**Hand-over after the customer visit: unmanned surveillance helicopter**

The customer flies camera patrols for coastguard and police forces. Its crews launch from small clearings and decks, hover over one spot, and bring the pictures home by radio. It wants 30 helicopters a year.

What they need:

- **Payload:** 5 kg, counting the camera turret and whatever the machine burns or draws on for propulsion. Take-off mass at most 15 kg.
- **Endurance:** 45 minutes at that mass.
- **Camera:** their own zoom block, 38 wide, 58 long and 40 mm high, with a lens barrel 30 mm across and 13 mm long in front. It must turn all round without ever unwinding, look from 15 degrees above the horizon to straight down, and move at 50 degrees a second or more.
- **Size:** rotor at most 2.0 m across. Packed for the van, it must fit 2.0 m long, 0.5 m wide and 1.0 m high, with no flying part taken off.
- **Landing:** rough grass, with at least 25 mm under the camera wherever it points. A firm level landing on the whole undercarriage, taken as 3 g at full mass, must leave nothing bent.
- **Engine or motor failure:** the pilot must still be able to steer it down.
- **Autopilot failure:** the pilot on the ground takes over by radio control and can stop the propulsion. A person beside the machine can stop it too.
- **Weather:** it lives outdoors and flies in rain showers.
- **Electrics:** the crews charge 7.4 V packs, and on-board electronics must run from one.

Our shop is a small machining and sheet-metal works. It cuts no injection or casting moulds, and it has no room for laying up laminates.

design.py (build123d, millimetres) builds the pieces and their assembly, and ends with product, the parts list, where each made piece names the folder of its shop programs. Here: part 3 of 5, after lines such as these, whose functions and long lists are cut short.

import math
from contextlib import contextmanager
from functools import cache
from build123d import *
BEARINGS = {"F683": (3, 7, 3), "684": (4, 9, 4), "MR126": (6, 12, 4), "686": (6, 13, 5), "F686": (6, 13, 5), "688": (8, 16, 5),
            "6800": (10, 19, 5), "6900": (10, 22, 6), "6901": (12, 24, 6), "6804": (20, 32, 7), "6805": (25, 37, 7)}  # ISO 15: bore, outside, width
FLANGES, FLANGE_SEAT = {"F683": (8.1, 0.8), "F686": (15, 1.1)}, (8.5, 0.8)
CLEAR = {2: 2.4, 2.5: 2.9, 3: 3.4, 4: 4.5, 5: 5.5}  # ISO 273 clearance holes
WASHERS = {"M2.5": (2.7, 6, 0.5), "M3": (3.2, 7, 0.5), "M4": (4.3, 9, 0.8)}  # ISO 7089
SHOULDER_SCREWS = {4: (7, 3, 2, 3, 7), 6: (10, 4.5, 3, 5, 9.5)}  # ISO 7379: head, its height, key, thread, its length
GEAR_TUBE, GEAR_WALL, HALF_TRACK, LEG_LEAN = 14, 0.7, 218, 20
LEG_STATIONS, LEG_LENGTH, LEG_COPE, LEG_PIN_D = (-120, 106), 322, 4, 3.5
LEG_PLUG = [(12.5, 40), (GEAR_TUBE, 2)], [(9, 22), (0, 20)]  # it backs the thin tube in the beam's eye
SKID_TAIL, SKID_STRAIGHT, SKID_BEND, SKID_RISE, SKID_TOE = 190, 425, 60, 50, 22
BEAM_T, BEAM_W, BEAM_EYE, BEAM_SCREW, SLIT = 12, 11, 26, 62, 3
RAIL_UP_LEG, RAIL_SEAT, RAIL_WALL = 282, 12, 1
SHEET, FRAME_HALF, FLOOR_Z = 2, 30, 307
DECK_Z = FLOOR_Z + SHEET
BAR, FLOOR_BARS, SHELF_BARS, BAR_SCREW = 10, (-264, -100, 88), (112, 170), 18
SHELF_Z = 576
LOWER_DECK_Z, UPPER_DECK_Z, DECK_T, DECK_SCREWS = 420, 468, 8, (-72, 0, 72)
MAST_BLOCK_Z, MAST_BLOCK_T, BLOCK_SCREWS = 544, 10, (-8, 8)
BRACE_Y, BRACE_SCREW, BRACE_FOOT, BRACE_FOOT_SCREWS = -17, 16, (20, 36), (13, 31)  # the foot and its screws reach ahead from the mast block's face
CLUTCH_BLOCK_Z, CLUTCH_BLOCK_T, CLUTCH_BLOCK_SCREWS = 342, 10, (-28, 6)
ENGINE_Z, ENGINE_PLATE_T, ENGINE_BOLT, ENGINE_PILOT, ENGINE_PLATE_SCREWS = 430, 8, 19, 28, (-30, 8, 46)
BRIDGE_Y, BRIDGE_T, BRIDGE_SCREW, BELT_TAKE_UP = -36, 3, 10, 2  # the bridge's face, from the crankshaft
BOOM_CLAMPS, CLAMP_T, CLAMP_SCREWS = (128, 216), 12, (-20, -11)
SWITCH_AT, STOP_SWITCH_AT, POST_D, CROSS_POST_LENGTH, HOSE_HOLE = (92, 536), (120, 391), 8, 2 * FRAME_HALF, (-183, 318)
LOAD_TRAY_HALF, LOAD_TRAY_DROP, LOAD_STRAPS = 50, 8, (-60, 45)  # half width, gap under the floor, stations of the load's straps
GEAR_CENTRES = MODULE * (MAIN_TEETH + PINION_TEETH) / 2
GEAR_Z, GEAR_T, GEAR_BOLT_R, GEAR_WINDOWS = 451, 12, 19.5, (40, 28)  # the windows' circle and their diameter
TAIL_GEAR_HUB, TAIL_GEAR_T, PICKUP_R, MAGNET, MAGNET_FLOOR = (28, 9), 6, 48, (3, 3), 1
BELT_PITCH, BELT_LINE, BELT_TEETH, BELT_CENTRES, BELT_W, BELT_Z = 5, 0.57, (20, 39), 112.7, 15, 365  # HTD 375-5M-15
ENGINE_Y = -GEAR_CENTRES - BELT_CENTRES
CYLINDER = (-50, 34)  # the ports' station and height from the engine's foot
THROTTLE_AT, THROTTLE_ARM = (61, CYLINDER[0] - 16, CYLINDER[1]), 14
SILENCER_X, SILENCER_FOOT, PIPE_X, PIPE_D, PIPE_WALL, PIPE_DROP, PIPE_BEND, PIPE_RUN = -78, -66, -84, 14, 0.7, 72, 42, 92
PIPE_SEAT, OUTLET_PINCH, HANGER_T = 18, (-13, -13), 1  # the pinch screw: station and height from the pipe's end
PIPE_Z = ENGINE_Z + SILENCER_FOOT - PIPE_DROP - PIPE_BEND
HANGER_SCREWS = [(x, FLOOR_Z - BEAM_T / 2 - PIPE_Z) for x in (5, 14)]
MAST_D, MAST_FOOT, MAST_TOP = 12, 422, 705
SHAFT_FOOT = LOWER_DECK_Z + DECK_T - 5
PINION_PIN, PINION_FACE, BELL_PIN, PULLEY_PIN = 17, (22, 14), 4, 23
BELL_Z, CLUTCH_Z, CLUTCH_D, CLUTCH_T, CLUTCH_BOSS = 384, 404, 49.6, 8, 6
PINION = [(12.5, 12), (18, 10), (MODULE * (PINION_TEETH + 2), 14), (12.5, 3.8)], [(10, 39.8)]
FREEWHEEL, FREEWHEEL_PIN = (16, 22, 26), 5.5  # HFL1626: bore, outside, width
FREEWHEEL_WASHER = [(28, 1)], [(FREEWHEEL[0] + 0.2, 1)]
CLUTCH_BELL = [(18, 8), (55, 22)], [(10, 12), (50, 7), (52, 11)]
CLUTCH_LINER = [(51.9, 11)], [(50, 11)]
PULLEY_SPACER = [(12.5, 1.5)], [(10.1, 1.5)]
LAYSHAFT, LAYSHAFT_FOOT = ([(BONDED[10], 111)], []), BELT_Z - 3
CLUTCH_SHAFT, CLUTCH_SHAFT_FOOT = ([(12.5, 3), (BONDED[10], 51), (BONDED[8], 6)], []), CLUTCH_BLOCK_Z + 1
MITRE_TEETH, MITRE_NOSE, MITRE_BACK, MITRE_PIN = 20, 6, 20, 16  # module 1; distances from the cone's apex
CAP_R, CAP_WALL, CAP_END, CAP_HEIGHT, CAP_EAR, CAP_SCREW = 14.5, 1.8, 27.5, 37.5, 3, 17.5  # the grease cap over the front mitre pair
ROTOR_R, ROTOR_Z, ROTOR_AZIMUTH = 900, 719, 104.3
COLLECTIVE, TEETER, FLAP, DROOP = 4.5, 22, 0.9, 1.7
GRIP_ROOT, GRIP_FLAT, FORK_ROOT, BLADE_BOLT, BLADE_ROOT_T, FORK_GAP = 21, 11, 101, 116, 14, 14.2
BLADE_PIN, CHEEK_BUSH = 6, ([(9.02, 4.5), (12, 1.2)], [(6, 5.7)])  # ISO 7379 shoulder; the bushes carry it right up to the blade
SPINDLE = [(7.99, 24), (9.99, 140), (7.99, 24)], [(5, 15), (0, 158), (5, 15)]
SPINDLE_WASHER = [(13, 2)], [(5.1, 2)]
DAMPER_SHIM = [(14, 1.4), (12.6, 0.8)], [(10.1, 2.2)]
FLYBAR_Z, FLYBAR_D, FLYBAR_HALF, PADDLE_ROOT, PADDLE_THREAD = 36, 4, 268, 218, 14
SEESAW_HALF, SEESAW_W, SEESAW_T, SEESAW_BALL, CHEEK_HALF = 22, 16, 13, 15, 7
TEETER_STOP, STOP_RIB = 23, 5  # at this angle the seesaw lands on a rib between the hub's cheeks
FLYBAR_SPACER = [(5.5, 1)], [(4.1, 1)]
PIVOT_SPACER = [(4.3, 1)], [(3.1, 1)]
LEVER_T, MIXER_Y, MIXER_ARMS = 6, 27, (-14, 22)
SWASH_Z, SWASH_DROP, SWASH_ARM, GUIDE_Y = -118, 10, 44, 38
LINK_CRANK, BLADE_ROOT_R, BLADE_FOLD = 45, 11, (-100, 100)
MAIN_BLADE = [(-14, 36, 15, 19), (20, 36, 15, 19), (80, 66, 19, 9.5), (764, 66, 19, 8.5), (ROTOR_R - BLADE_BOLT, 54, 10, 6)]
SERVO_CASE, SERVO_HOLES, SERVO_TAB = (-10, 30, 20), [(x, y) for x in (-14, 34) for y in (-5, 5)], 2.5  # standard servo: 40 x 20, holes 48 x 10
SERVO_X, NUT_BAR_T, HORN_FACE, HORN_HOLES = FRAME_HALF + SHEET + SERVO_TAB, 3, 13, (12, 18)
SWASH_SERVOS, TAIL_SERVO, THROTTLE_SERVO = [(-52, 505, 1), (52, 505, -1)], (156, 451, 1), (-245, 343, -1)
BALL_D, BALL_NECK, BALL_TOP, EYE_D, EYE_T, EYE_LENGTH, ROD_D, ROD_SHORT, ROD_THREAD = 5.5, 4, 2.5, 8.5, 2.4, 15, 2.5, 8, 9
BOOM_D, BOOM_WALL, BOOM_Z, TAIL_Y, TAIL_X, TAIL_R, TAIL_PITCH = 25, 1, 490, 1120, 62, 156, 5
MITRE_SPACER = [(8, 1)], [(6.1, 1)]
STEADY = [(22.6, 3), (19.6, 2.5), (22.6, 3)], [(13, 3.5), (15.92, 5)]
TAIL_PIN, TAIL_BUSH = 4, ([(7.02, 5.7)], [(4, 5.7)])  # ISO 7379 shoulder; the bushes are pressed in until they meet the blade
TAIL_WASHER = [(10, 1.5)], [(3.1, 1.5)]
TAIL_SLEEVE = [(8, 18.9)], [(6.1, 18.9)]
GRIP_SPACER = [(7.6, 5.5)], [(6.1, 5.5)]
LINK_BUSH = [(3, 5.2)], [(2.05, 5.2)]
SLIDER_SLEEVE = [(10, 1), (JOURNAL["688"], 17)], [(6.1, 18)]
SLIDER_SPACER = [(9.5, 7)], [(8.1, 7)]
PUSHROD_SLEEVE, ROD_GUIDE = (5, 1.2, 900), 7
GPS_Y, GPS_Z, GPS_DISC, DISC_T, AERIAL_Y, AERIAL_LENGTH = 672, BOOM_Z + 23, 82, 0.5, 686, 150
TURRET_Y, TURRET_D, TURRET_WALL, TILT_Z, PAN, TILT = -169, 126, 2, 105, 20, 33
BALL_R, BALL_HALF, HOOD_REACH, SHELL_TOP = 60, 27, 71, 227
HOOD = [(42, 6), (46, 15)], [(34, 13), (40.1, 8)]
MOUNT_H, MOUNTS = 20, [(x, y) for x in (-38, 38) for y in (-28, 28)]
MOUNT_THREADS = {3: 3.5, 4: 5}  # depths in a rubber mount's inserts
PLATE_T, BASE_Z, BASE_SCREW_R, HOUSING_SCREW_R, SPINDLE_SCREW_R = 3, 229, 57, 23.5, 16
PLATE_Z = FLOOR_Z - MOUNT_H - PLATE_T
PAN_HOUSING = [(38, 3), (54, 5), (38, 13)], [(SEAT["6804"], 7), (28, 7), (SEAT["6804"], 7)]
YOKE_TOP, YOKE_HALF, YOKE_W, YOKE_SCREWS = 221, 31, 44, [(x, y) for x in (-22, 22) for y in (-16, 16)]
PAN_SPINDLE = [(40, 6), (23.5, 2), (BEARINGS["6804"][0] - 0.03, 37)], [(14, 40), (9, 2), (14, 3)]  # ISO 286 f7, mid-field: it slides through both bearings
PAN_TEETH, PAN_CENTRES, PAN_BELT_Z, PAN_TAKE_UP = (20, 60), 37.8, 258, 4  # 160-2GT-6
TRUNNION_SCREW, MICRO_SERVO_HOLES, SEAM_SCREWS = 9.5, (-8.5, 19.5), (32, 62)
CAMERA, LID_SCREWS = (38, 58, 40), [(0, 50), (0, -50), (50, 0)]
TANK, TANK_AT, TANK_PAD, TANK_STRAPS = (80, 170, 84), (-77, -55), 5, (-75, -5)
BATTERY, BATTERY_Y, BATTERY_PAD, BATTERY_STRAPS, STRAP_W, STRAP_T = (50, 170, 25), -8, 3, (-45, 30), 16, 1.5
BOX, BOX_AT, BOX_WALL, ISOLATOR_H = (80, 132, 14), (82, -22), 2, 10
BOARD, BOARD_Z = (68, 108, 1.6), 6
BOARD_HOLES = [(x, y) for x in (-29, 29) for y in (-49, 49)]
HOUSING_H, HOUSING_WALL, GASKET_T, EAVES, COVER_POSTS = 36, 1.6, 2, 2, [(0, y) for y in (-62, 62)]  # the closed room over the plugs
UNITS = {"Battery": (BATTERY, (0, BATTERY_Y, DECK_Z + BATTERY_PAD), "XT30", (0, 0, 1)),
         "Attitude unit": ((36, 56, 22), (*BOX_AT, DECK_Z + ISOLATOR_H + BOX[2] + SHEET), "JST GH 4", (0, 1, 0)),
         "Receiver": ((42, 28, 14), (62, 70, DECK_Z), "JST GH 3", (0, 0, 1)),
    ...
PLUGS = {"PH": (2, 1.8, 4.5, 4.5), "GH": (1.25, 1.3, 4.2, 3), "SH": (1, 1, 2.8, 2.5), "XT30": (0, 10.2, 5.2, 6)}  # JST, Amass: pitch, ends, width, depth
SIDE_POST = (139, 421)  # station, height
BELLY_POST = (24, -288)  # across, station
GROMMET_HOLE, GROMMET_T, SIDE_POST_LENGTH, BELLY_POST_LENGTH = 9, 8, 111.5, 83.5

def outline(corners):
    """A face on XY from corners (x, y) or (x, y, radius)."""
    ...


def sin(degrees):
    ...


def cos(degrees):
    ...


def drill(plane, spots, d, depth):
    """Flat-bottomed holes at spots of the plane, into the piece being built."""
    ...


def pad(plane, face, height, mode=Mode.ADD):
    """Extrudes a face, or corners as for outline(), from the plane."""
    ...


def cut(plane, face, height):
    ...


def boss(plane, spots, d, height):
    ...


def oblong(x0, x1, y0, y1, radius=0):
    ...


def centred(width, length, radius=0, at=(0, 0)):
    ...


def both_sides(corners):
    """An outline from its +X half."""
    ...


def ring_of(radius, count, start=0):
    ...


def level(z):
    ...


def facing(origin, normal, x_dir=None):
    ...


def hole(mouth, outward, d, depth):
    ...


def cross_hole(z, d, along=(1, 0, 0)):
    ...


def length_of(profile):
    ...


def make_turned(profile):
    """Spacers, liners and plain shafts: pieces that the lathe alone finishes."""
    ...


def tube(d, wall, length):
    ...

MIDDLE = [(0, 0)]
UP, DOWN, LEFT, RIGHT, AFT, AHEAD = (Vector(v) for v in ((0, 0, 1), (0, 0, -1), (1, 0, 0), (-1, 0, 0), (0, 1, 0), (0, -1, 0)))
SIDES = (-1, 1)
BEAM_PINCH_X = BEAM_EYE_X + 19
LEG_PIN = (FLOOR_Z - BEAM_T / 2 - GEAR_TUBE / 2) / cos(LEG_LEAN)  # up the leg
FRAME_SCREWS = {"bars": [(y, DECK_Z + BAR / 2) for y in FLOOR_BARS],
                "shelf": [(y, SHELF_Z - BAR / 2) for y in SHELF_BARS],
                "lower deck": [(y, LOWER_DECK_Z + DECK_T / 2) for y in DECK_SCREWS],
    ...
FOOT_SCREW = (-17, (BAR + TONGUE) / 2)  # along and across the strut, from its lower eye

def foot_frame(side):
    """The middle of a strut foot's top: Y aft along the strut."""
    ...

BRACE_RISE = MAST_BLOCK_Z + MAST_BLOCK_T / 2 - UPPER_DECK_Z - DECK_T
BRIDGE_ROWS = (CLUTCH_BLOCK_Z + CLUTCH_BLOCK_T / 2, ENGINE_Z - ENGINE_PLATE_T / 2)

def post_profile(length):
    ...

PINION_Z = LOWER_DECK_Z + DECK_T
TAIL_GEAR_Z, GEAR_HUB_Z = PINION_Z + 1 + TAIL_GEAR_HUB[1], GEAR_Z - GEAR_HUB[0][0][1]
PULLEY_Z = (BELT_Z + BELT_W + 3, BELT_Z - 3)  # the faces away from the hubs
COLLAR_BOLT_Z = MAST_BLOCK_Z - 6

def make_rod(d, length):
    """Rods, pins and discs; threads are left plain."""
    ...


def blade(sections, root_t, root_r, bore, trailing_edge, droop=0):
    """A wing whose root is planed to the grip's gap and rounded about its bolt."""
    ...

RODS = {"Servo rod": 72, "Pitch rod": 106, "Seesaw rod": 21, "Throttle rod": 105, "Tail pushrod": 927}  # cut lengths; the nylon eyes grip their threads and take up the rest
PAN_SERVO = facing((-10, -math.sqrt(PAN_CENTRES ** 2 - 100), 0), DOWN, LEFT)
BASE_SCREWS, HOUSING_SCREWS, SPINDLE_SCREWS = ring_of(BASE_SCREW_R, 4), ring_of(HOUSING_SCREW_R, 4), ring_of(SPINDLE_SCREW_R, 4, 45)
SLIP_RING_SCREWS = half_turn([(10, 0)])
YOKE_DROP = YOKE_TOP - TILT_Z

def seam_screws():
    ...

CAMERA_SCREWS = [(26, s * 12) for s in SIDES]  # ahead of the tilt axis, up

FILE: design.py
def make_avionics_cover():
    """Its rim hangs round the gasket, as a drip edge."""
    with BuildPart() as cover:
        width, length = (size + 2 * EAVES + 0.6 for size in BOX[:2])
        pad(Plane.XY, centred(width + 2 * HOUSING_WALL, length + 2 * HOUSING_WALL, 5 + HOUSING_WALL), GASKET_T + SHEET)
        cut(Plane.XY, centred(width, length, 5), GASKET_T)
        drill(level(GASKET_T + SHEET), COVER_POSTS, 3.2, SHEET)
    return cover.part


def make_control_board():
    with BuildPart() as board:
        pad(Plane.XY, centred(*BOARD[:2]), BOARD[2])
        drill(level(BOARD[2]), BOARD_HOLES, 2.7, BOARD[2])
    return board.part


def make_tank_pad():
    with BuildPart() as cushion:
        pad(Plane.XY, centred(56, 120, 6), TANK_PAD)
    return cushion.part


def make_battery_pad():
    with BuildPart() as cushion:
        pad(Plane.XY, centred(BATTERY[0] - 2, BATTERY[1], 6), BATTERY_PAD)
    return cushion.part


# ================================================================ plain turned pieces and rods
def make_servo_rod():
    return make_rod(ROD_D, RODS["Servo rod"])


def make_pitch_rod():
    return make_rod(ROD_D, RODS["Pitch rod"])


def make_seesaw_rod():
    return make_rod(ROD_D, RODS["Seesaw rod"])


def make_throttle_rod():
    return make_rod(ROD_D, RODS["Throttle rod"])


def make_tail_pushrod():
    return make_rod(ROD_D, RODS["Tail pushrod"])


def make_lens_hood():
    return make_turned(HOOD)


def make_side_post():
    return make_turned(post_profile(SIDE_POST_LENGTH))


def make_belly_post():
    return make_turned(post_profile(BELLY_POST_LENGTH))


def make_spindle():
    return make_turned(SPINDLE)


def make_spindle_washer():
    return make_turned(SPINDLE_WASHER)


def make_freewheel_washer():
    return make_turned(FREEWHEEL_WASHER)


def make_cheek_bush():
    return make_turned(CHEEK_BUSH)


def make_tail_bush():
    return make_turned(TAIL_BUSH)


def make_tail_washer():
    return make_turned(TAIL_WASHER)


def make_pulley_spacer():
    return make_turned(PULLEY_SPACER)


def make_damper_shim():
    return make_turned(DAMPER_SHIM)


def make_flybar_spacer():
    return make_turned(FLYBAR_SPACER)


def make_pivot_spacer():
    return make_turned(PIVOT_SPACER)


def make_mitre_spacer():
    return make_turned(MITRE_SPACER)


def make_tail_sleeve():
    return make_turned(TAIL_SLEEVE)


def make_grip_spacer():
    return make_turned(GRIP_SPACER)


def make_link_bush():
    return make_turned(LINK_BUSH)


def make_slider_sleeve():
    return make_turned(SLIDER_SLEEVE)


def make_slider_spacer():
    return make_turned(SLIDER_SPACER)


def make_shaft_steady():
    return make_turned(STEADY)


def make_clutch_liner():
    return make_turned(CLUTCH_LINER)


def make_cross_post():
    return make_turned(post_profile(CROSS_POST_LENGTH))


# ================================================================ bought parts
def make_screw(d, length):
    """ISO 4762."""
    with BuildPart() as screw:
        head, key = {2: (3.8, 1.5), 2.5: (4.5, 2), 3: (5.5, 2.5), 4: (7, 3), 5: (8.5, 4)}[d]
        boss(Plane.XY, MIDDLE, head, d)
        boss(level(-length), MIDDLE, d, length)
        cut(level(0.45 * d), ring_of(key / 2 / cos(30), 6), d)
    return screw.part


def make_shoulder_screw(d, length):
    """ISO 7379."""
    with BuildPart() as screw:
        head, high, key, thread, run = SHOULDER_SCREWS[d]
        boss(Plane.XY, MIDDLE, head, high)
        boss(level(-length), MIDDLE, d - 0.03, length)
        boss(level(-length - run), MIDDLE, thread, run)
        cut(level(0.4 * high), ring_of(key / 2 / cos(30), 6), high)
    return screw.part


def make_main_blade():
    with BuildPart() as main:
        blade(MAIN_BLADE, BLADE_ROOT_T, BLADE_ROOT_R, BLADE_PIN + 0.02, 1.2, DROOP)
    return main.part


def make_tapping_screw(d, length):
    with BuildPart() as screw:
        head, high = 0.95 * d, 0.82 * d
        revolve(Plane.XZ * outline([(0, -length), (0.1 * d, -length), (d / 2, 0.8 * d - length), (d / 2, 0), (head, 0), (head, high, 0.4 * d), (0, high)]), Axis.Z)
    return screw.part


def make_set_screw(d, length):
    """ISO 4026."""
    with BuildPart() as screw:
        boss(level(-length), MIDDLE, d, length)
        cut(level(-1.5), ring_of(d / 4 / cos(30), 6), 2)
    return screw.part


def make_stud(d, length):
    with BuildPart() as stud:
        boss(level(-length), MIDDLE, d, length)
    return stud.part


def make_spring_pin(d, length):
    """ISO 8752, as fitted; its slit is left off"""
    return make_ring(0.6 * d, d, length)


def make_nut(d):
    """ISO 4032."""
    with BuildPart() as nut:
        pad(Plane.XY, ring_of(1.75 * d / 2 / cos(30), 6), 0.8 * d)
        drill(level(d), MIDDLE, d, d)
    return nut.part


def make_locknut(d):
    """ISO 10511."""
    with BuildPart() as nut:
        flats, body, height = {3: (5.5, 2.4, 4), 4: (7, 3.2, 5), 5: (8, 4.7, 6.2)}[d]
        pad(Plane.XY, ring_of(flats / 2 / cos(30), 6), body)
        boss(Plane.XY, MIDDLE, 0.9 * flats, height)
        drill(level(height), MIDDLE, d, height)
    return nut.part


def make_ring(bore, outside, width):
    """Washers, bearing rings and other plain rings."""
    with BuildPart() as ring:
        tube(outside, (outside - bore) / 2, width)
    return ring.part


def make_inner_ring(size):
    bore, outside, width = BEARINGS[size]
    return make_ring(bore, bore + 0.32 * (outside - bore), width)

def make_outer_ring(size):
    bore, outside, width = BEARINGS[size]
    with BuildPart() as ring:
        boss(Plane.XY, MIDDLE, outside, width)
        if size in FLANGES:
            boss(level(width - FLANGES[size][1]), MIDDLE, *FLANGES[size])
        drill(level(width), MIDDLE, bore + 0.32 * (outside - bore) + 0.4, width)
    return ring.part


def make_o_ring(bore, cord):
    with BuildPart() as ring:
        Torus((bore + cord) / 2, cord / 2)
    return ring.part


def make_swash_ball():
    """GE 12 C spherical plain bearing, inner ring."""
    with BuildPart() as ball:
        Sphere(9)
        Box(20, 20, 10, mode=Mode.INTERSECT)
        drill(level(5), MIDDLE, MAST_D, 10)
    return ball.part


def make_swash_ball_seat():
    with BuildPart() as seat:
        Cylinder(11, 7)
        Sphere(9.04, mode=Mode.SUBTRACT)
    return seat.part


def make_link_ball():
    with BuildPart() as ball:
        Sphere(BALL_D / 2)
        boss(level(-BALL_NECK), MIDDLE, 3, BALL_NECK + BALL_TOP)
        drill(level(BALL_TOP + 1), MIDDLE, 6, 1)
        drill(level(BALL_TOP), MIDDLE, 2.05, BALL_NECK + BALL_TOP)
    return ball.part


def link_eye(length):
    """An eye about Z whose shank runs along X."""
    Cylinder(EYE_D / 2, EYE_T)
    pad(level(-EYE_T / 2), oblong(0, 7, -2, 2), EYE_T)
    boss(Plane.YZ.offset(6), MIDDLE, 4.8, length - 6)
    Sphere(BALL_D / 2 + 0.04, mode=Mode.SUBTRACT)


def make_link_eye():
    with BuildPart() as eye:
        link_eye(EYE_LENGTH)
        drill(Plane.YZ.offset(EYE_LENGTH), MIDDLE, ROD_D, 8.5)
    return eye.part


def make_radius_link(length):
    """An eye at one end, a hinge along Y at the other."""
    with BuildPart() as link:
        link_eye(length)
        boss(facing((length, -2.5, 0), AFT), MIDDLE, 6, 5)
        hole((length, 2.5, 0), AFT, 3.06, 5)
    return link.part


def socket(plug, mouth, out, row):
    family, _, pins = plug.removeprefix("JST ").partition(" ")
    pitch, ends, width, depth = PLUGS[family]
    cut(facing(mouth, -Vector(out), row), centred(pitch * int(pins or 0) + ends + 0.3, width + 0.3), depth + 0.2)


# Plug, mouth, way out and way along the pins. A servo has a socket in each side.
SERVO_SOCKETS = [("JST PH 3", Vector(10, s * SERVO_CASE[2] / 2, -18), AFT * s, LEFT) for s in SIDES]
TILT_SOCKET = ("JST GH 3", Vector(17, 0, -10), LEFT, AFT)
CAMERA_SOCKET = ("JST SH 4", Vector(4, 0, 0), LEFT, AFT)


def unit_socket(name):
    (width, length, height), _, plug, (x, y, z) = UNITS[name]
    return plug, Vector(x * width, y * length, (1 + z) * height) / 2, Vector(x, y, z), LEFT if y else AFT


def make_servo():
    """The output is Z; the mounting tabs' faces lie on z = 0."""
    with BuildPart() as servo:
        back, ahead, width = SERVO_CASE
        pad(level(-29), oblong(back, ahead, -width / 2, width / 2, 1.5), 35)
        boss(Plane.XY, MIDDLE, 14, 8)
        pad(level(-SERVO_TAB), oblong(back - 7, ahead + 7, -9, 9, 1.5), SERVO_TAB)
        drill(Plane.XY, SERVO_HOLES, CLEAR[2.5], SERVO_TAB)
        drill(level(8), MIDDLE, 6.06, 8)
        for each in SERVO_SOCKETS:
            socket(*each)
    return servo.part


def make_servo_horn():
    with BuildPart() as horn:
        pad(level(HORN_FACE - 4), [(-5.5, -6, 5), (HORN_HOLES[1] + 3, -3, 2.5), (HORN_HOLES[1] + 3, 3, 2.5), (-5.5, 6, 5)], 4)
        drill(level(HORN_FACE), [(x, 0) for x in HORN_HOLES], 2, 4)
        drill(level(HORN_FACE - 1), MIDDLE, 6, 3)
        drill(level(HORN_FACE), MIDDLE, 3.2, 1)
    return horn.part


def make_servo_output():
    with BuildPart() as output:
        boss(Plane.XY, MIDDLE, 6, HORN_FACE - 1)
        drill(level(HORN_FACE - 1), MIDDLE, 3, 6)
    return output.part


def pulley_radius(teeth, pitch=BELT_PITCH, line=BELT_LINE):
    return teeth * pitch / math.tau - line


def toothed_rim(teeth, pitch, line, start, width, flanges=2):
    """A timing pulley's teeth and flanges."""
    radius = pulley_radius(teeth, pitch, line)
    boss(level(start), MIDDLE, 2 * radius, width)
    drill(level(start + width), ring_of(radius - 0.12 * pitch, teeth), 0.6 * pitch, width)
    for z in (start - 0.3 * pitch, start + width)[:flanges]:
        boss(level(z), MIDDLE, 2 * radius + pitch, 0.3 * pitch)


def make_pulley(teeth):
    with BuildPart() as pulley:
        toothed_rim(teeth, BELT_PITCH, BELT_LINE, 1.5, BELT_W + 3)
        drill(level(15), MIDDLE, 2 * pulley_radius(teeth) - 10, 15)
        boss(Plane.XY, MIDDLE, 18, 29.5)
        drill(level(30), MIDDLE, 10, 30)
        cross_hole(PULLEY_PIN + 2, 3)
    return pulley.part


def make_belt(small, large, centres, thickness, width):
    """The small pulley is at the origin, the large one on X; the belt's teeth are left off"""
    with BuildPart() as belt:
        lean = math.degrees(math.asin((large - small) / centres))
        for grow, mode in ((thickness, Mode.ADD), (0, Mode.SUBTRACT)):
            a, b = ([Vector(x - r * sin(lean), r * cos(lean)), Vector(x + way * r, 0), Vector(x - r * sin(lean), -r * cos(lean))]
                    for x, r, way in ((0, small + grow, -1), (centres, large + grow, 1)))
            pad(Plane.XY, Face(Wire([Edge.make_three_point_arc(*a), Edge.make_line(a[2], b[2]), Edge.make_three_point_arc(*b), Edge.make_line(b[0], a[0])])), width, mode)
    return belt.part


def make_drive_belt():
    return make_belt(*map(pulley_radius, BELT_TEETH), BELT_CENTRES, 1.7, BELT_W)


def make_pan_belt():
    return make_belt(*(pulley_radius(teeth, 2, 0.25) for teeth in PAN_TEETH), PAN_CENTRES, 0.7, 6)


def make_pan_pulley():
    with BuildPart() as pulley:
        toothed_rim(PAN_TEETH[1], 2, 0.25, 7.5, 7)
        boss(level(1), MIDDLE, 30, 6)
        boss(Plane.XY, MIDDLE, 23.5, 1)
        drill(level(16), MIDDLE, 20, 16)
        cross_hole(4, 4)
    return pulley.part


def make_pan_servo_output():
    with BuildPart() as output:
        toothed_rim(PAN_TEETH[0], 2, 0.25, PLATE_Z - SERVO_TAB - PAN_BELT_Z - 6.5, 8, flanges=1)
        boss(Plane.XY, MIDDLE, 6, 20)
    return output.part


def make_mitre_gear():
    """Module 1; the cone's apex is the origin and the hub lies up Z."""
    with BuildPart() as gear:
        revolve(Plane.XZ * outline([(3, MITRE_NOSE), (4.6, MITRE_NOSE), (9.1, 10.9), (8, 12), (8, MITRE_BACK), (3, MITRE_BACK)]), Axis.Z)
        flank = [(-1.6, 0.82), (-0.5, 0.82), (0, 0.7), (0.5, 0.52), (1, 0.27)]  # height over the pitch cone, half thickness
        heel = [Vector(10 + h * cos(45), s * t, 10 - h * sin(45)) for s in SIDES for h, t in flank[::-s]]
        tooth = Solid.make_loft([Wire.make_polygon([p * share for p in heel]) for share in (1, 0.68)])
        with PolarLocations(0, MITRE_TEETH, 90 / MITRE_TEETH):
            add(tooth)
        cross_hole(MITRE_PIN, 2)
    return gear.part


SILENCER_BOLTS = [(CYLINDER[0], CYLINDER[1] + s * 17) for s in SIDES]


def make_engine():
    """Crankcase, finned cylinder, plug and carburettor; the foot is z = 0."""
    with BuildPart() as engine:
        y, z = CYLINDER
        pad(Plane.XY, centred(52, 52, 6), 12)
        boss(Plane.XY, MIDDLE, 56, 66)
        boss(level(-3), MIDDLE, ENGINE_PILOT - 0.05, 3)
        boss(facing((0, 0, z), AHEAD), MIDDLE, 42, 92)
        for k in range(10):
            pad(facing((0, -36 - 6 * k, z), AHEAD, LEFT), centred(62, 58, 9), 2)
        boss(facing((0, -92, z), AHEAD), MIDDLE, 16, 38)
        pad(Plane.YZ.offset(-36), centred(20, 46, 5, CYLINDER), 80)
        pad(Plane.YZ.offset(44), centred(32, 32, 4, CYLINDER), 32)
        boss(facing((68, y + 8, z - 16), DOWN), MIDDLE, 4, 8)
        drill(Plane.YZ.offset(76), [CYLINDER], 12, 8)
        hole((-36, y, z), RIGHT, 14, 10)
        hole(THROTTLE_AT, AHEAD, 4.06, 10)
        drill(level(60), MIDDLE, 12.06, 64)
        drill(level(11), [(a * ENGINE_BOLT, b * ENGINE_BOLT) for a in SIDES for b in SIDES], 5, 11)
        drill(Plane.YZ.offset(-24), SILENCER_BOLTS, 5, 12)
    return engine.part


def make_engine_cowl():
    """Fan shroud and louvred recoil starter with its handle."""
    with BuildPart() as cowl:
        revolve(Plane.XZ * outline([(0, 66), (58, 66), (58, 100, 8), (44, 104), (40, 128, 5), (22, 132), (0, 132)]), Axis.Z)
        pad(level(66), oblong(-36, 36, -98, 0, 12), 26)
        with Locations((0, 0, 116)), PolarLocations(43, 24):
            Box(10, 4, 16, mode=Mode.SUBTRACT)
        boss(facing((12, -30, 112), AHEAD), MIDDLE, 14, 42)
        pad(level(105), centred(46, 13, 5, (12, -76)), 14)
    return cowl.part


def make_crankshaft():
    with BuildPart() as crank:
        shoulder = CLUTCH_Z + CLUTCH_T - ENGINE_Z
        boss(level(shoulder), MIDDLE, 12, 60 - shoulder)
        boss(level(shoulder - CLUTCH_T), MIDDLE, 8, CLUTCH_T)
    return crank.part


def make_throttle_lever():
    with BuildPart() as arm:
        boss(level(-10), MIDDLE, 4, 12)
        pad(level(0.3), oblong(-4, THROTTLE_ARM + 3, -3.5, 3.5, 3), 3.7)
        drill(level(4), [(THROTTLE_ARM, 0)], 2, 4)
    return arm.part


def make_air_filter():
    with BuildPart() as cleaner:
        revolve(Plane.XZ * outline([(6, 0), (16, 0), (30, 6, 3), (30, 26, 3), (24, 26), (22, 12), (6, 8)]), Axis.Z)
    return cleaner.part


def make_silencer():
    """In the engine's coordinates."""
    with BuildPart() as can:
        y, z = CYLINDER
        boss(level(SILENCER_FOOT), [(SILENCER_X, y)], 46, 130)
        fillet(can.edges().filter_by(GeomType.CIRCLE), 8)
        pad(Plane.YZ.offset(SILENCER_X - 24), centred(20, 46, 5, CYLINDER), -36 - SILENCER_X + 24)
        drill(level(z + 10), [(SILENCER_X, y)], 42, z - SILENCER_FOOT - 4)
        hole((-36, y, z), LEFT, 14, 30)
        mouth, (ahead, below) = SILENCER_FOOT - PIPE_SEAT, OUTLET_PINCH
        boss(level(mouth), [(PIPE_X, y)], PIPE_D + 3.6, PIPE_SEAT + 1)
        pad(level(mouth), centred(9, 12, 1, (PIPE_X, y + ahead + 1)), 10)
        hole((PIPE_X, y, mouth), DOWN, PIPE_D + 0.05, PIPE_SEAT)
        hole((PIPE_X, y, SILENCER_FOOT), DOWN, PIPE_D - 2 * PIPE_WALL, 16)
        cut(level(mouth), centred(1.5, 20, 0, (PIPE_X, y - 10)), PIPE_SEAT - 5)
        hole((PIPE_X + 5, y + ahead, SILENCER_FOOT + below), LEFT, CLEAR[4], 10)
        drill(Plane.YZ.offset(-36), SILENCER_BOLTS, CLEAR[5], 70)
    return can.part


def make_fuel_tank():
    with BuildPart() as tank:
        width, length, height = TANK
        Box(width, length, height)
        fillet(tank.edges(), 16)
        boss(facing((0, -length / 2, 0), AHEAD), MIDDLE, 28, 8)
        boss(facing((0, -length / 2, -7), AHEAD), MIDDLE, 4, 16)
        boss(facing((0, length / 2, 16), AFT, LEFT), ring_of(11, 2), 14, 16)  # fill and overflow couplings, reached under the canopy's flank
        boss(level(height / 2), [(0, length / 2 - 21.5)], 8, 8)  # air inlet valve
        with BuildPart(mode=Mode.SUBTRACT) as room:
            Box(width - 3, length - 3, height - 3)
            fillet(room.edges(), 14.5)
        hole((0, -length / 2 - 16, -7), AHEAD, 2.5, 20)
    return tank.part


def make_strap(width, height, radius):
    """Hook-and-loop strap round a load and the floor under it; Y is up from the floor's top."""
    with BuildPart() as strap:
        for grow, mode in ((STRAP_T, Mode.ADD), (0, Mode.SUBTRACT)):
            pad(level(-STRAP_W / 2), both_sides([(width / 2 + grow, -SHEET - grow, 0.3 + grow), (width / 2 + grow, height + grow, radius + grow)]), STRAP_W, mode)
    return strap.part


def make_unit(name):
    with BuildPart() as case:
        size = UNITS[name][0]
        Box(*size, align=(Align.CENTER, Align.CENTER, Align.MIN))
        fillet(case.edges().filter_by(Axis.Z) + case.edges().group_by(Axis.Z)[-1], 2)
        socket(*unit_socket(name))
        if name == "Yaw gyro":
            boss(level(size[2]), MIDDLE, 9, 2)
        if name == "Radio":
            hole((0, -size[1] / 2, SMA_Z), AHEAD, SMA, 5)
    return case.part


SMA, SMA_Z, FILTER_LENGTH = 6.35, 6, 72  # SMA socket: 1/4-36


def make_aerial_filter():
    return make_turned(([(SMA, 4), (9, 8), (4, 28), (11, FILTER_LENGTH - 40), (5, 4)], []))


def make_rotor_pickup():
    with BuildPart() as pickup:
        pad(Plane.XY, centred(10, 14, 1), 8.5)
    return pickup.part


def make_aerial():
    with BuildPart() as whip:
        revolve(Plane.XZ * outline([(0, 10), (3.15, 10), (3.15, 0), (4.5, 0), (4.5, -8), (3, -12), (3, -AERIAL_LENGTH, 2), (0, -AERIAL_LENGTH)]), Axis.Z)
    return whip.part


def make_rubber_mount(d, height, thread):
    with BuildPart() as mount:
        boss(Plane.XY, MIDDLE, d, height)
        for z in (MOUNT_THREADS[thread], height):
            drill(level(z), MIDDLE, thread, MOUNT_THREADS[thread])
    return mount.part


def make_grommet(bore, groove, length, seat=GROMMET_HOLE):
    with BuildPart() as grommet:
        half = [(seat / 2, groove / 2, 0), (seat / 2 + 1, groove / 2, 0), (seat / 2 + 1, length / 2, 1.5), (bore / 2, length / 2, 0)]
        revolve(Plane.XZ * outline(half + [(r, -z, radius) for r, z, radius in half[::-1]]), Axis.Z)
    return grommet.part


def make_toggle_switch():
    with BuildPart() as switch:
        pad(level(-10), centred(13, 8), 10)
        for s in SIDES:
            pad(level(-14), centred(0.8, 2, 0, (s * 2.35, 0)), 4)
        boss(Plane.XY, MIDDLE, 6, 8)
        boss(Plane.XY, MIDDLE, 3, 18)
    return switch.part


def make_switch_nut():
    with BuildPart() as nut:
        pad(Plane.XY, ring_of(5 / cos(30), 6), 3)
        drill(level(3), MIDDLE, 6, 3)
    return nut.part


def make_slip_ring():
    with BuildPart() as capsule:
        boss(level(-20), MIDDLE, 12.5, 22)
        boss(Plane.XY, MIDDLE, 26, 2)
        drill(level(2), SLIP_RING_SCREWS, CLEAR[2.5], 2)
        hole((0, 0, -20), DOWN, 7.06, 14)
    return capsule.part


def make_tilt_servo():
    with BuildPart() as servo:
        pad(level(-21), oblong(-6, 17, -6, 6, 1), 25.5)
        pad(level(-2), oblong(-11, 22, -5, 5, 1), 2)
        drill(Plane.XY, [(x, 0) for x in MICRO_SERVO_HOLES], 2.2, 2)
        drill(level(4.5), MIDDLE, 5.06, 6)
        socket(*TILT_SOCKET)
    return servo.part


def make_tilt_servo_output():
    with BuildPart() as output:
        boss(level(-1.5), MIDDLE, 5, 7)
        pad(level(5), ring_of(2.9, 6, 30), 5)
    return output.part


def make_camera():
    """In the ball's coordinates."""
    with BuildPart() as camera:
        width, length, height = CAMERA
        pad(facing((0, length - 36, 0), AHEAD, LEFT), centred(width, height, 3), length)
        boss(facing((0, -36, 0), AHEAD), MIDDLE, 30, 13)
        drill(Plane.YZ.offset(width / 2), [(-y, z) for y, z in CAMERA_SCREWS], 2.5, 5)
        cut(Plane.YZ.offset(4), oblong(-9, 30, -height, height), width)
        socket(*CAMERA_SOCKET)
    return camera.part


# ================================================================ putting it together
PLACES, BODIES, ORDER, JOINS, JOINTS, LOOPS = {}, {"frame": []}, [[]], [], [], []
FLIP, BRIGHT_SCREW = Rot(0, 180, 0), "Stainless threadlock screw"


def at(point, z=UP, x=None):
    return facing(point, z, x).location


def axis_of(place):
    return Plane(place).z_dir


def copy_of(name, place, body="frame"):
    PLACES.setdefault(name, []).append(place)
    BODIES.setdefault(body, []).append(f"{name}-{len(PLACES[name])}")
    return BODIES[body][-1]


def step(copies_put, way, travel=60):
    """way: a direction, a list of straight moves, or how it is made up in place."""
    how = {"in_place": way} if isinstance(way, str) else {"path": way} if isinstance(way, list) else {"from": Vector(way).normalized(), "travel": travel}
    ORDER[-1].append({"put": copies_put, **how})
    return copies_put


def fit(name, place, way=None, body="frame", travel=60, **joins):
    """Puts a copy in from that way (along its own Z, if none is given), and joins it."""
    copy, = step([copy_of(name, place, body)], axis_of(place) if way is None else way, travel)
    JOINS.extend([copy, other, how] for how, others in joins.items() for other in (others if isinstance(others, list) else [others]))
    return copy


@contextmanager
def aside(name, way, travel=100):
    """What is fitted within is built on the bench, and goes in as one."""
    ORDER.append([])
    yield
    steps = ORDER.pop()
    ORDER[-1].append({"group": name, "steps": steps})
    step(["@" + name], way, travel)


def screws(size, places, body="frame", kind="Threadlock screw", further=1):
    ways = {}
    for place in places:
        ways.setdefault(tuple(round(v, 4) + 0 for v in axis_of(place)), []).append(copy_of(f"{kind} {size}", place, body))
    for way, alike in ways.items():
        step(alike, way, float(size.split("x")[1]) + further)


def washered(size, places):
    thread = size.split("x")[0]
    for place in places:
        fit(f"Washer {thread}", place, travel=10)
    screws(size, [place * Pos(0, 0, WASHERS[thread][2]) for place in places])


def blade_bolt(d, length, root, bush, reach, holder, body):
    """Presses a bush through each cheek of a grip, up to the blade; the screw's shoulder ends short of the stack, so that its nut squeezes them."""
    name, profile = bush
    bushes = [fit(name, root * turn * Pos(0, 0, reach), body=body, travel=12, press=holder) for turn in (Pos(), FLIP)]
    seat = Pos(0, 0, reach + length_of(profile))
    screws(f"{d}x{length}", [root * seat], body, "Shoulder screw", SHOULDER_SCREWS[d][4] + 1)
    fit(f"Locknut M{SHOULDER_SCREWS[d][3]}", root * FLIP * seat, body=body, travel=12)
    return bushes[0]


def bolt(d, length, place, grip, body="frame"):
    screws(f"M{d}x{length}", [place], body)
    fit(f"Locknut M{d}", place * Pos(0, 0, -grip) * FLIP, body=body, travel=length - grip + 1)


def pinch_bolt(place):
    """Across the ears of a nylon clamp, with a washer on each."""
    for seat in (place, place * Pos(0, 0, -9) * FLIP):
        fit("Washer M3", seat, travel=10)
    bolt(3, 16, place * Pos(0, 0, 0.5), 10)


def cross_pin(d, length, place, body, through):
    """A spring pin along X of the place, pressed through a hub and its shaft."""
    fit(f"Spring pin {d}x{length}", place * at((-length / 2, 0, 0), LEFT), body=body, travel=length + 2, press=through)


def bearing(size, place, seat, outer_body, inner_body, how="press", way=None):
    """Puts a bearing into its seat along -Z of the place; gives the inner ring."""
    outer, inner = step([copy_of(f"Bearing {size} outer", place, outer_body), copy_of(f"Bearing {size} inner", place, inner_body)], way or axis_of(place))
    JOINS.append([outer, seat, how])
    return inner


def joint(name, kind, on, moves, place, **more):
    JOINTS.append({"name": name, "type": kind, "on": on, "moves": moves, "at": place.position, "axis": axis_of(place), **more})


def lever_bearings(arm, place, body, on):
    return [bearing("F683", place * Pos(0, 0, LEVER_T / 2) * turn, arm, body, on) for turn in (Pos(), FLIP)]


def ball_of(seat):
    return (seat * Pos(0, 0, BALL_NECK)).position


def ball_end(seat, toward, link_body, lever_body, names=("Link eye", "Link ball")):
    centre = ball_of(seat)
    along = (toward - centre).normalized()
    eye = at(centre, axis_of(seat) - along * along.dot(axis_of(seat)), along)
    step([copy_of(names[0], eye, link_body), copy_of(names[1], seat * Pos(0, 0, BALL_NECK), lever_body)], -along, 10)
    return eye


def link(name, rod, ends, knee=None, sleeved=False):
    """A rod between two (body, ball seat) ends; a cranked one bends at the knee, and a long one is sleeved against buckling."""
    (first, a), (second, b) = [(body, ball_of(seat)) for body, seat in ends]
    along = ((b if knee is None else knee) - a).normalized()
    start = a + along * (((b - a).length - RODS[rod]) / 2 if knee is None else ROD_SHORT)
    sleeves = [fit("Pushrod sleeve", at((a + b - along * PUSHROD_SLEEVE[2]) / 2, along), body=name, travel=RODS[rod])] if sleeved else []
    fit(rod, at(start, along, None if knee is None else b - knee - along * along.dot(b - knee)), body=name, travel=RODS.get(rod, 100), glue=sleeves)
    for (body, seat), other in zip(ends, (b, a)):
        ball_end(seat, other if knee is None else knee, name, body)
    joint(name, "ball", first, name, at(a, b - a))
    LOOPS.append({"between": [name, second], "at": b, "type": "ball"})


def ball_screws(ends):
    for body, seat in ends:
        screws("M2x10", [seat * Pos(0, 0, BALL_NECK + BALL_TOP)], body)


def fit_link(name, rod, ends, knee=None):
    with aside(name, sum((axis_of(seat) for _, seat in ends), Vector()), 30):
        link(name, rod, ends, knee)
    ball_screws(ends)


def radius_link(name, piece, hinge, on, seat, lever_body):
    """Hinges a link on the face of a lever; its ball is screwed down later."""
    centre = (hinge * Pos(0, 0, 2.6)).position
    fit("Link bush", hinge, body=on, travel=10)
    ball_end(seat, centre, name, lever_body, (piece, piece + " ball"))
    ORDER[-1][-1]["from"] = axis_of(hinge)
    screws("M2x10", [hinge * Pos(0, 0, 5.2)], on)
    joint(name, "hinge", on, name, hinge * Pos(0, 0, 2.6))
    LOOPS.append({"between": [name, lever_body], "at": ball_of(seat), "type": "ball"})


def servo_place(side, spot):
    y, z, way = spot
    return at((side * SERVO_X, y, z), LEFT * side, AFT * way)


def horn_seat(side, spot, turn=0, reach=HORN_HOLES[1]):
    return servo_place(side, spot) * Rot(0, 0, turn) * Pos(reach, 0, HORN_FACE)


def frame_screws(which, sides=(-1,)):
    screws("M3x8", [at((s * (FRAME_HALF + SHEET), y, z), LEFT * s) for name in which for y, z in FRAME_SCREWS[name] for s in sides])


# Name, side, place in the frame, angle of the horn from the case.
SERVOS = [(f"{row} {hand} servo", side, spot, 0) for hand, side in (("right", -1), ("left", 1)) for row, spot in zip(("front", "rear"), SWASH_SERVOS)]
SERVOS += [("tail servo", 1, TAIL_SERVO, 90), ("throttle servo", 1, THROTTLE_SERVO, 0)]
SERVO_TRAVEL = {"tail servo": {"range": [-22, 22]}, "throttle servo": {"range": [-28, 28]}}


def fit_landing_gear():
    fit("Floor", Pos(0, 0, FLOOR_Z))
    beams = [fit("Cross beam", Pos(0, y, FLOOR_Z - BEAM_T), DOWN) for y in LEG_STATIONS]
    screws("M4x10", [Pos(s * BEAM_SCREW, y, DECK_Z) for y in LEG_STATIONS for s in SIDES])
    for hand, s in (("right", -1), ("left", 1)):
        lean = Vector(-s * sin(LEG_LEAN), 0, cos(LEG_LEAN))
        feet = [at((s * HALF_TRACK, y, GEAR_TUBE / 2), lean, way) for y, way in zip(LEG_STATIONS, (AFT, AHEAD))]
        with aside(f"{hand} skid", -lean):
            skid = fit("Skid", at((s * HALF_TRACK, SKID_TAIL, GEAR_TUBE / 2), AHEAD, UP))
            legs = [fit("Leg", foot * Pos(0, 0, LEG_COPE), weld=skid) for foot in feet]  # TIG
            with aside(f"{hand} rail", lean):
                rail = fit("Rail", feet[0] * at((RAIL_SEAT, 0, RAIL_UP_LEG), LEFT))
                for foot, leg in zip(feet, legs):
                    fit("Rail clamp", foot * Pos(0, 0, RAIL_UP_LEG), -Plane(foot).x_dir, glue=rail, clamp=leg)
            plugs = []
            for foot, leg in zip(feet, legs):
                bolt(3, 14, foot * at((-14.5, 4.5, RAIL_UP_LEG), AFT), 9)
                plugs.append(fit("Leg plug", foot * Pos(0, 0, LEG_LENGTH - LEG_PLUG[0][0][1]), glue=leg))
        for y, foot, beam, leg, plug in zip(LEG_STATIONS, feet, beams, legs, plugs):
            JOINS.append([beam, leg, "clamp"])
            bolt(4, 18, at((s * BEAM_PINCH_X, y + BEAM_W / 2, FLOOR_Z - BEAM_T / 2), AFT), BEAM_W)
            cross_pin(LEG_PIN_D, 22, foot * Pos(0, 0, LEG_PIN), "frame", [beam, plug])
        fit("Strut foot", foot_frame(s).location, DOWN)
        screws("M4x10", [foot_frame(s).location * Pos(0, FOOT_SCREW[0], SHEET)])
        fit("Belly post", Pos(s * BELLY_POST[0], BELLY_POST[1], FLOOR_Z) * FLIP)
        screws("M3x8", [Pos(s * BELLY_POST[0], BELLY_POST[1], DECK_Z)])


def fit_turret():
    centre = Pos(0, TURRET_Y, 0)
    yoke = centre * Pos(0, 0, TILT_Z) * Rot(0, 0, PAN)
    ball, plate_top, arm = yoke * Rot(TILT, 0, 0), PLATE_Z + PLATE_T, YOKE_HALF + SHEET
    across, back = Plane(yoke).x_dir, Plane(yoke).y_dir
    servo = centre * Pos(0, 0, PLATE_Z - SERVO_TAB) * PAN_SERVO.location
    with aside("turret", DOWN, 40):
        fit("Turret base", centre * Pos(0, 0, BASE_Z))
        housing = fit("Pan housing", centre * Pos(0, 0, BASE_Z))
        screws("M3x8", [centre * Pos(x, y, BASE_Z) * FLIP for x, y in HOUSING_SCREWS])
        rings = [bearing("6804", centre * place, housing, "frame", "turret") for place in (Pos(0, 0, BASE_Z + 14), Pos(0, 0, BASE_Z + 7) * FLIP)]
        with aside("gimbal", DOWN):
            spindle = fit("Pan spindle", yoke * Pos(0, 0, YOKE_DROP), body="turret", glue=rings)  # medium-strength retaining compound, with activator
            grommet = fit("Drive grommet", yoke * Pos(0, 0, YOKE_DROP + length_of(PAN_SPINDLE) - 4), body="turret", press=spindle)
            for hand in ("right", "left"):
                fit(f"Yoke arm {hand}", yoke * Pos(0, 0, YOKE_DROP), DOWN, "turret")
            screws("M3x8", [yoke * Pos(x, y, YOKE_DROP - SHEET) * FLIP for x, y in SPINDLE_SCREWS], "turret")
            with aside("camera ball", DOWN):
                cup = fit("Camera ball", ball, body="camera")
                ring = bearing("6800", ball * at((BALL_HALF - 5, 0, 0), LEFT), cup, "camera", "turret", "glue")
                fit("Trunnion", yoke * at((arm + 2, 0, 0), RIGHT, AFT), across, "turret", press=ring)  # a sleeve through the empty ball backs the inner ring
                fit("Camera", ball, -across, "camera")
                screws("M2.5x8", [ball * at((BALL_HALF - 3.5, -y, z), LEFT) for y, z in CAMERA_SCREWS], "camera")
                hood = fit("Lens hood", ball * at(AHEAD * (HOOD_REACH - length_of(HOOD)), AHEAD), body="camera", glue=cup)
                fit("Lens window", ball * at(AHEAD * (HOOD_REACH - 8), AHEAD), body="camera", glue=hood)
                fit("Ball lid", ball, -across, "camera")
                screws("2.2x6.5", [ball * at((-BALL_HALF, y, z), RIGHT) for y, z in LID_SCREWS], "camera", "Tapping screw")
            screws("M2x4", [yoke * at((arm + 2, s * TRUNNION_SCREW, 0), LEFT) for s in SIDES], "turret")
            mount = at((-arm, 0, 0), LEFT, UP)
            step([copy_of("Tilt servo", yoke * mount, "turret"), copy_of("Tilt servo output", ball * mount, "camera")], -across)
            JOINS.append(["Tilt servo output-1", "Ball lid-1", "press"])  # a hexagon pushed into its socket
            screws("M2x4", [yoke * mount * Pos(x, 0, -2) * FLIP for x in MICRO_SERVO_HOLES], "turret")
            fit("Turret rear", yoke, back, "turret", 100)
            fit("Turret front", yoke, -back, "turret", 100)
            screws("M2x4", [yoke * Pos(x, y, YOKE_DROP + TURRET_WALL) for x, y in YOKE_SCREWS], "turret")
            screws("2.2x6.5", [yoke * at(outward * TURRET_D / 2 + UP * z, outward) for outward, z in seam_screws()], "turret", "Tapping screw")
        pulley = centre * Pos(0, 0, BASE_Z + length_of(PAN_HOUSING)) * Rot(0, 0, 45)
        fit("Pan pulley", pulley, body="turret")
        screws("M4x4", [pulley * at((s * 14, 0, 4), LEFT * s) for s in SIDES], "turret", "Set screw", TURRET_D / 2)
        fit("Pan belt", centre * at(PAN_SERVO.origin + UP * PAN_BELT_Z, UP, -PAN_SERVO.origin), "wound")  # endless, and looped over the large pulley
        with aside("turret plate", UP):
            fit("Turret plate", centre * Pos(0, 0, PLATE_Z))
            step([copy_of("Pan servo", servo), copy_of("Pan servo pulley", servo, "pan servo")], DOWN)
            step([copy_of("Nut bar", servo * Pos(x, 0)) for x, _ in SERVO_HOLES[::2]], DOWN)
            washered("M2.5x10", [servo * Pos(*spot, -SERVO_TAB - PLATE_T) * FLIP for spot in SERVO_HOLES])
            step([copy_of("Slip ring", centre * Pos(0, 0, plate_top)), copy_of("Slip ring rotor", centre * Pos(0, 0, plate_top - 27), "turret")], UP)
            JOINS.append(["Slip ring rotor-1", grommet, "press"])
            screws("M2.5x5", [centre * Pos(x, y, plate_top + 2) for x, y in SLIP_RING_SCREWS])
            step([copy_of("Turret mount", centre * Pos(x, y, plate_top)) for x, y in MOUNTS], UP)
            washered("M4x8", [centre * Pos(x, y, PLATE_Z) * FLIP for x, y in MOUNTS])
        screws("2.9x9.5", [centre * Pos(x, y, plate_top) for x, y in BASE_SCREWS], kind="Tapping screw")
    screws("M4x6", [centre * Pos(x, y, DECK_Z) for x, y in MOUNTS])
    joint("turret pan", "hinge", "frame", "turret", centre * Pos(0, 0, BASE_Z + 10))
    joint("pan servo", "hinge", "frame", "pan servo", at(servo.position))
    joint("turret tilt", "hinge", "turret", "camera", at(yoke.position, -across), range=[TILT - 90, TILT + 20])


def fit_side_frame(side):
    with aside("left frame" if side > 0 else "right frame", [UP * 5, LEFT * side * 100]):
        frame = fit("Side frame", at((side * (FRAME_HALF + 1) - 1, 0, 0), LEFT, AFT))
        for name, hand, spot, turn in SERVOS:
            if hand == side:
                place = servo_place(side, spot)
                for x, _ in SERVO_HOLES[::2]:
                    fit("Nut bar", place * Pos(x, 0, FRAME_HALF - SERVO_X) * FLIP, glue=frame)
                _, output = step([copy_of("Servo", place), copy_of("Servo output", place, name)], LEFT * side)
                screws("M2.5x8", [place * Pos(x, y) for x, y in SERVO_HOLES])
                fit("Servo horn", place * Rot(0, 0, turn), body=name, press=output)
                screws("M3x5", [place * Pos(0, 0, HORN_FACE)], name)
                joint(name, "hinge", "frame", name, place * Pos(0, 0, 4), **SERVO_TRAVEL.get(name, {}))
        fit("Hose grommet", at((side * (FRAME_HALF + 1), *HOSE_HOLE), LEFT * side), travel=10)
        if side < 0:
            for name, spot in (("Main switch", SWITCH_AT), ("Stop switch", STOP_SWITCH_AT)):
                fit(name, at((-FRAME_HALF, *spot), RIGHT, UP), LEFT)
                fit("Switch nut", at((-FRAME_HALF - SHEET, *spot), RIGHT, UP))

def fit_drive():
    step([copy_of("Frame bar", Pos(0, y, DECK_Z)) for y in FLOOR_BARS], UP)
    screws("M3x8", [Pos(s * BAR_SCREW, FLOOR_BARS[0], FLOOR_Z) * FLIP for s in SIDES])
    hangers, tray_z = [(s * BAR_SCREW, y) for y in FLOOR_BARS[1:] for s in SIDES], FLOOR_Z - LOAD_TRAY_DROP - SHEET
    step([copy_of("Tray spacer", Pos(x, y, tray_z + SHEET)) for x, y in hangers], DOWN)
    fit("Payload tray", Pos(0, 0, tray_z), DOWN)
    screws("M3x18", [Pos(x, y, tray_z) * FLIP for x, y in hangers])
    fit_side_frame(-1)
    with aside("clutch block", LEFT):
        block = fit("Clutch block", Pos(0, ENGINE_Y, CLUTCH_BLOCK_Z))
        top = CLUTCH_BLOCK_Z + CLUTCH_BLOCK_T
        ring = bearing("6900", Pos(0, ENGINE_Y, top - BEARINGS["6900"][2]), block, "frame", "clutch bell")
        shaft = fit("Clutch shaft", Pos(0, ENGINE_Y, CLUTCH_SHAFT_FOOT), DOWN, "clutch bell", glue=ring)
        fit("Pulley spacer", Pos(0, ENGINE_Y, top), body="clutch bell")
        for name, place, pin in (("Clutch pulley", Pos(0, ENGINE_Y, PULLEY_Z[0]) * FLIP, PULLEY_PIN + 2), ("Clutch bell", Pos(0, ENGINE_Y, BELL_Z), BELL_PIN)):
            cross_pin(3, 18, place * Pos(0, 0, pin), "clutch bell", [shaft, fit(name, place, UP, "clutch bell")])
        fit("Clutch liner", Pos(0, ENGINE_Y, BELL_Z + length_of(CLUTCH_BELL) - length_of(CLUTCH_LINER)), body="clutch bell", glue="Clutch bell-1")
        fit("Engine bridge", at((0, ENGINE_Y + BRIDGE_Y, BRIDGE_ROWS[0]), AHEAD, LEFT))
        bridge_screws(BRIDGE_ROWS[0])
    stations = (-GEAR_CENTRES, GEAR_CENTRES)
    with aside("gearbox", LEFT, 140):
        deck = fit("Lower deck", Pos(0, 0, LOWER_DECK_Z))
        fit("Rotor pickup", Pos(0, -PICKUP_R, PINION_Z), glue=deck)
        rings = [bearing(size, Pos(0, y, PINION_Z - BEARINGS[size][2]), deck, "frame", body) for y, size, body in zip(stations, ("6900", "6800"), ("layshaft", "take-off"))]
        mast = fit("Mast", Pos(0, 0, MAST_FOOT) * Rot(0, 0, ROTOR_AZIMUTH + 180), body="rotor", glue=bearing("6901", Pos(0, 0, MAST_FOOT), deck, "frame", "rotor"))
        foot = Pos(0, 0, PINION_Z) * Rot(0, 0, ROTOR_AZIMUTH)
        with aside("gear stack", UP, 300):
            sleeve = fit("Freewheel sleeve", foot, body="rotor")
            with aside("main gear", DOWN):
                hub = fit("Gear hub", Pos(0, 0, GEAR_HUB_Z), body="main gear")
                fit("Freewheel", Pos(0, 0, GEAR_HUB_Z), body="main gear", press=hub)
                fit("Main gear", Pos(0, 0, GEAR_Z), body="main gear")
                screws("M3x18", [Pos(x, y, GEAR_Z + GEAR_T) for x, y in ring_of(GEAR_BOLT_R, 6, 30)], "main gear")
            fit("Freewheel washer", Pos(0, 0, TAIL_GEAR_Z + TAIL_GEAR_T), DOWN, "rotor")
            with aside("tail gear", DOWN):
                gear = fit("Tail gear", Pos(0, 0, TAIL_GEAR_Z), body="rotor")
                fit("Pickup magnet", Pos(0, -PICKUP_R, TAIL_GEAR_Z + MAGNET_FLOOR), body="rotor", press=gear)
        cross_pin(4, 28, foot * Pos(0, 0, FREEWHEEL_PIN), "rotor", [mast, sleeve, gear])
        shafts = []
        for y, name, z, body, ring, turn in zip(stations, ("Layshaft", "Take-off shaft"), (LAYSHAFT_FOOT, SHAFT_FOOT), ("layshaft", "take-off"), rings,
                                                (Pos(), Pos(0, 0, length_of(PINION)) * FLIP)):
            with aside(body, UP, 110):
                shafts.append(fit(name, Pos(0, y, z), body=body, glue=ring))
                pinion = Pos(0, y, PINION_Z) * turn
                cross_pin(3, 18, pinion * Pos(0, 0, PINION_PIN), body, [shafts[-1], fit("Pinion", pinion, UP, body, 100)])
            joint(body, "hinge", "frame", body, Pos(0, y, GEAR_Z))
        pulley = Pos(0, stations[0], PULLEY_Z[1])
        cross_pin(3, 18, pulley * Pos(0, 0, PULLEY_PIN + 2), "layshaft", [shafts[0], fit("Layshaft pulley", pulley, DOWN, "layshaft")])
        top = UPPER_DECK_Z + DECK_T
        with aside("upper deck", UP, 300):
            deck = fit("Upper deck", Pos(0, 0, top) * FLIP)
            for y, shaft, body in zip(stations, shafts, ("layshaft", "take-off")):
                JOINS.append([bearing("6800", Pos(0, y, UPPER_DECK_Z + 5) * FLIP, deck, "frame", body), shaft, "glue"])
        mitre = Pos(0, GEAR_CENTRES, BOOM_Z)
        cross_pin(2, 14, mitre * Pos(0, 0, MITRE_PIN), "take-off", [shafts[1], fit("Mitre gear", mitre, body="take-off")])
        fit("Gear cap", Pos(0, GEAR_CENTRES, top))  # packed with lithium EP grease, as is the tail case
        screws("M3x8", [Pos(s * CAP_SCREW, DECK_SCREWS[-1], top + CAP_EAR) for s in SIDES])
        collar = Pos(0, 0, COLLAR_BOLT_Z) * Rot(0, 0, ROTOR_AZIMUTH)
        cross_pin(4, 20, collar, "rotor", [mast, fit("Mast collar", collar * Pos(0, 0, -4), body="rotor", travel=200)])
        with aside("mast block", UP, 200):
            block = fit("Mast block", Pos(0, 0, MAST_BLOCK_Z + MAST_BLOCK_T) * FLIP)
            JOINS.append([bearing("6901", Pos(0, 0, MAST_BLOCK_Z + 6) * FLIP, block, "frame", "rotor"), mast, "glue"])
        brace = at((0, BRACE_Y, top), AHEAD, LEFT)
        fit("Mast brace", brace, UP, travel=100)
        screws("M3x8", [brace * Pos(s * BRACE_SCREW, BRACE_RISE, SHEET) for s in SIDES] + [Pos(0, BRACE_Y - reach, top + SHEET) for reach in BRACE_FOOT_SCREWS])
    fit("Drive belt", at((0, ENGINE_Y, BELT_Z), UP, AFT), "wound")  # endless, and looped over both pulleys before the clutch block is slid tight
    step([copy_of("Boom clamp", at((0, y + CLAMP_T / 2, BOOM_Z), AHEAD, LEFT)) for y in BOOM_CLAMPS], LEFT)
    step([copy_of("Frame bar", Pos(0, y, SHELF_Z - BAR)) for y in SHELF_BARS], LEFT)
    between = [name for name in FRAME_SCREWS if name != "engine plate"]
    frame_screws(between)
    fit_side_frame(1)
    frame_screws(between, [1])
    fit("Cross post", at((-FRAME_HALF, *SIDE_POST), LEFT), AFT)
    for s in SIDES:
        root = at((s * (FRAME_HALF + SHEET), *SIDE_POST), LEFT * s)
        screws("M3x16", [root * Pos(0, 0, 7)], kind="Stud")
        fit("Side post", root)
    joint("main rotor", "hinge", "frame", "rotor", Pos(0, 0, BOOM_Z))
    joint("main gear", "hinge", "frame", "main gear", Pos(0, 0, GEAR_Z + GEAR_T / 2))
    joint("clutch bell", "hinge", "frame", "clutch bell", Pos(0, ENGINE_Y, CLUTCH_BLOCK_Z + CLUTCH_BLOCK_T / 2))


def bridge_screws(z):
    screws("M3x8", [at((s * BRIDGE_SCREW, ENGINE_Y + BRIDGE_Y - BRIDGE_T, z), AHEAD) for s in SIDES])


def fit_engine():
    foot = Pos(0, ENGINE_Y, ENGINE_Z)
    throttle = foot * at(THROTTLE_AT, AHEAD, RIGHT)
    with aside("engine", UP, 160):
        step([copy_of("Engine", foot), copy_of("Engine cowl", foot), copy_of("Crankshaft", foot, "engine"), copy_of("Throttle lever", throttle, "throttle")], UP)
        fit("Engine plate", foot * Pos(0, 0, -ENGINE_PLATE_T), DOWN)
        screws("M5x16", [foot * Pos(a * ENGINE_BOLT, b * ENGINE_BOLT, -ENGINE_PLATE_T) * FLIP for a in SIDES for b in SIDES])
        clutch = fit("Clutch", Pos(0, ENGINE_Y, CLUTCH_Z - CLUTCH_BOSS), DOWN, "engine")
        bearing("688", Pos(0, ENGINE_Y, CLUTCH_Z - 1) * FLIP, clutch, "engine", "clutch bell")
        fit("Air filter", foot * at((76, *CYLINDER), LEFT))
    bridge_screws(BRIDGE_ROWS[1])
    washered("M4x12", [at((s * (FRAME_HALF + SHEET), y, z), LEFT * s) for y, z in FRAME_SCREWS["engine plate"] for s in SIDES])
    fit("Silencer", foot, RIGHT)
    seats = [foot * at((SILENCER_X - 24, y, z), RIGHT) for y, z in SILENCER_BOLTS]
    step([copy_of("Lock washer", seat) for seat in seats], RIGHT)
    screws("M5x75", [seat * Pos(0, 0, 1.8) for seat in seats], kind="Screw")
    outlet = foot * Pos(PIPE_X, CYLINDER[0], SILENCER_FOOT)
    hanger = at((PIPE_X, LEG_STATIONS[0] + BEAM_W / 2 + HANGER_T, PIPE_Z), AHEAD, LEFT)
    with aside("tail pipe", DOWN):
        pipe = fit("Tail pipe", outlet * at((0, 0, 0), DOWN, AFT), clamp="Silencer-1")
        fit("Pipe hanger", hanger, UP, weld=pipe)  # TIG
    pinch = outlet * at((-4.5, *OUTLET_PINCH), RIGHT)
    screws("M4x18", [pinch], kind="Screw")
    for depth in (9, 12.2):
        fit("Nut M4", pinch * Pos(0, 0, -depth) * FLIP, travel=12)
    step([copy_of("Threadlock screw M3x8", hanger * Pos(x, y, 0) * FLIP) for x, y in HANGER_SCREWS], [AFT * 30, DOWN * 14, RIGHT * 150])
    joint("engine", "hinge", "frame", "engine", foot)
    joint("throttle", "hinge", "frame", "throttle", throttle, range=[-37, 38])
    fit_link("throttle link", "Throttle rod", [("throttle servo", horn_seat(1, THROTTLE_SERVO)), ("throttle", throttle * Pos(THROTTLE_ARM, 0, 4))])


ROTOR = Pos(0, 0, ROTOR_Z) * Rot(0, 0, ROTOR_AZIMUTH)
HALVES = {"A": Pos(), "B": Rot(0, 0, 180)}
TEETER_RANGE = [-TEETER_STOP - TEETER, TEETER_STOP - TEETER]


def blade_train(half, teeter, pitch, mix):
    """Places of a grip and its mixing arm, and the ball seats of their pitch link and seesaw link."""
    grip = ROTOR * Rot(0, -FLAP, 0) * half * Rot(pitch, 0, 0)
    mixer = grip * Pos(0, MIXER_Y, 0) * Rot(0, mix, 0) * at((0, 0, 0), AFT, LEFT)
    seesaw = ROTOR * Pos(0, 0, FLYBAR_Z) * Rot(teeter, 0, 0) * half * at((SEESAW_W / 2, SEESAW_BALL, 0), LEFT)
    return grip, mixer, [(ROTOR * half * at((0, 21, SWASH_Z), AFT), mixer * Pos(MIXER_ARMS[0], 0, LEVER_T)), (seesaw, mixer * Pos(MIXER_ARMS[1], 0, 0) * FLIP)]


def teetered(half):
    """The blade train with the flybar tipped, its links as long as with the flybar level."""
    def spans(*pose):
        return Vector(*((ball_of(a) - ball_of(b)).length for a, b in blade_train(half, *pose)[2]))

    pitch, mix = COLLECTIVE, 0
    for _ in range(5):
        now = spans(TEETER, pitch, mix)
        miss, by_pitch, by_mix = spans(0, COLLECTIVE, 0) - now, spans(TEETER, pitch + 1, mix) - now, spans(TEETER, pitch, mix + 1) - now
        pitch, mix = pitch + miss.cross(by_mix).Z / by_pitch.cross(by_mix).Z, mix + by_pitch.cross(miss).Z / by_pitch.cross(by_mix).Z
    return blade_train(half, TEETER, pitch, mix)
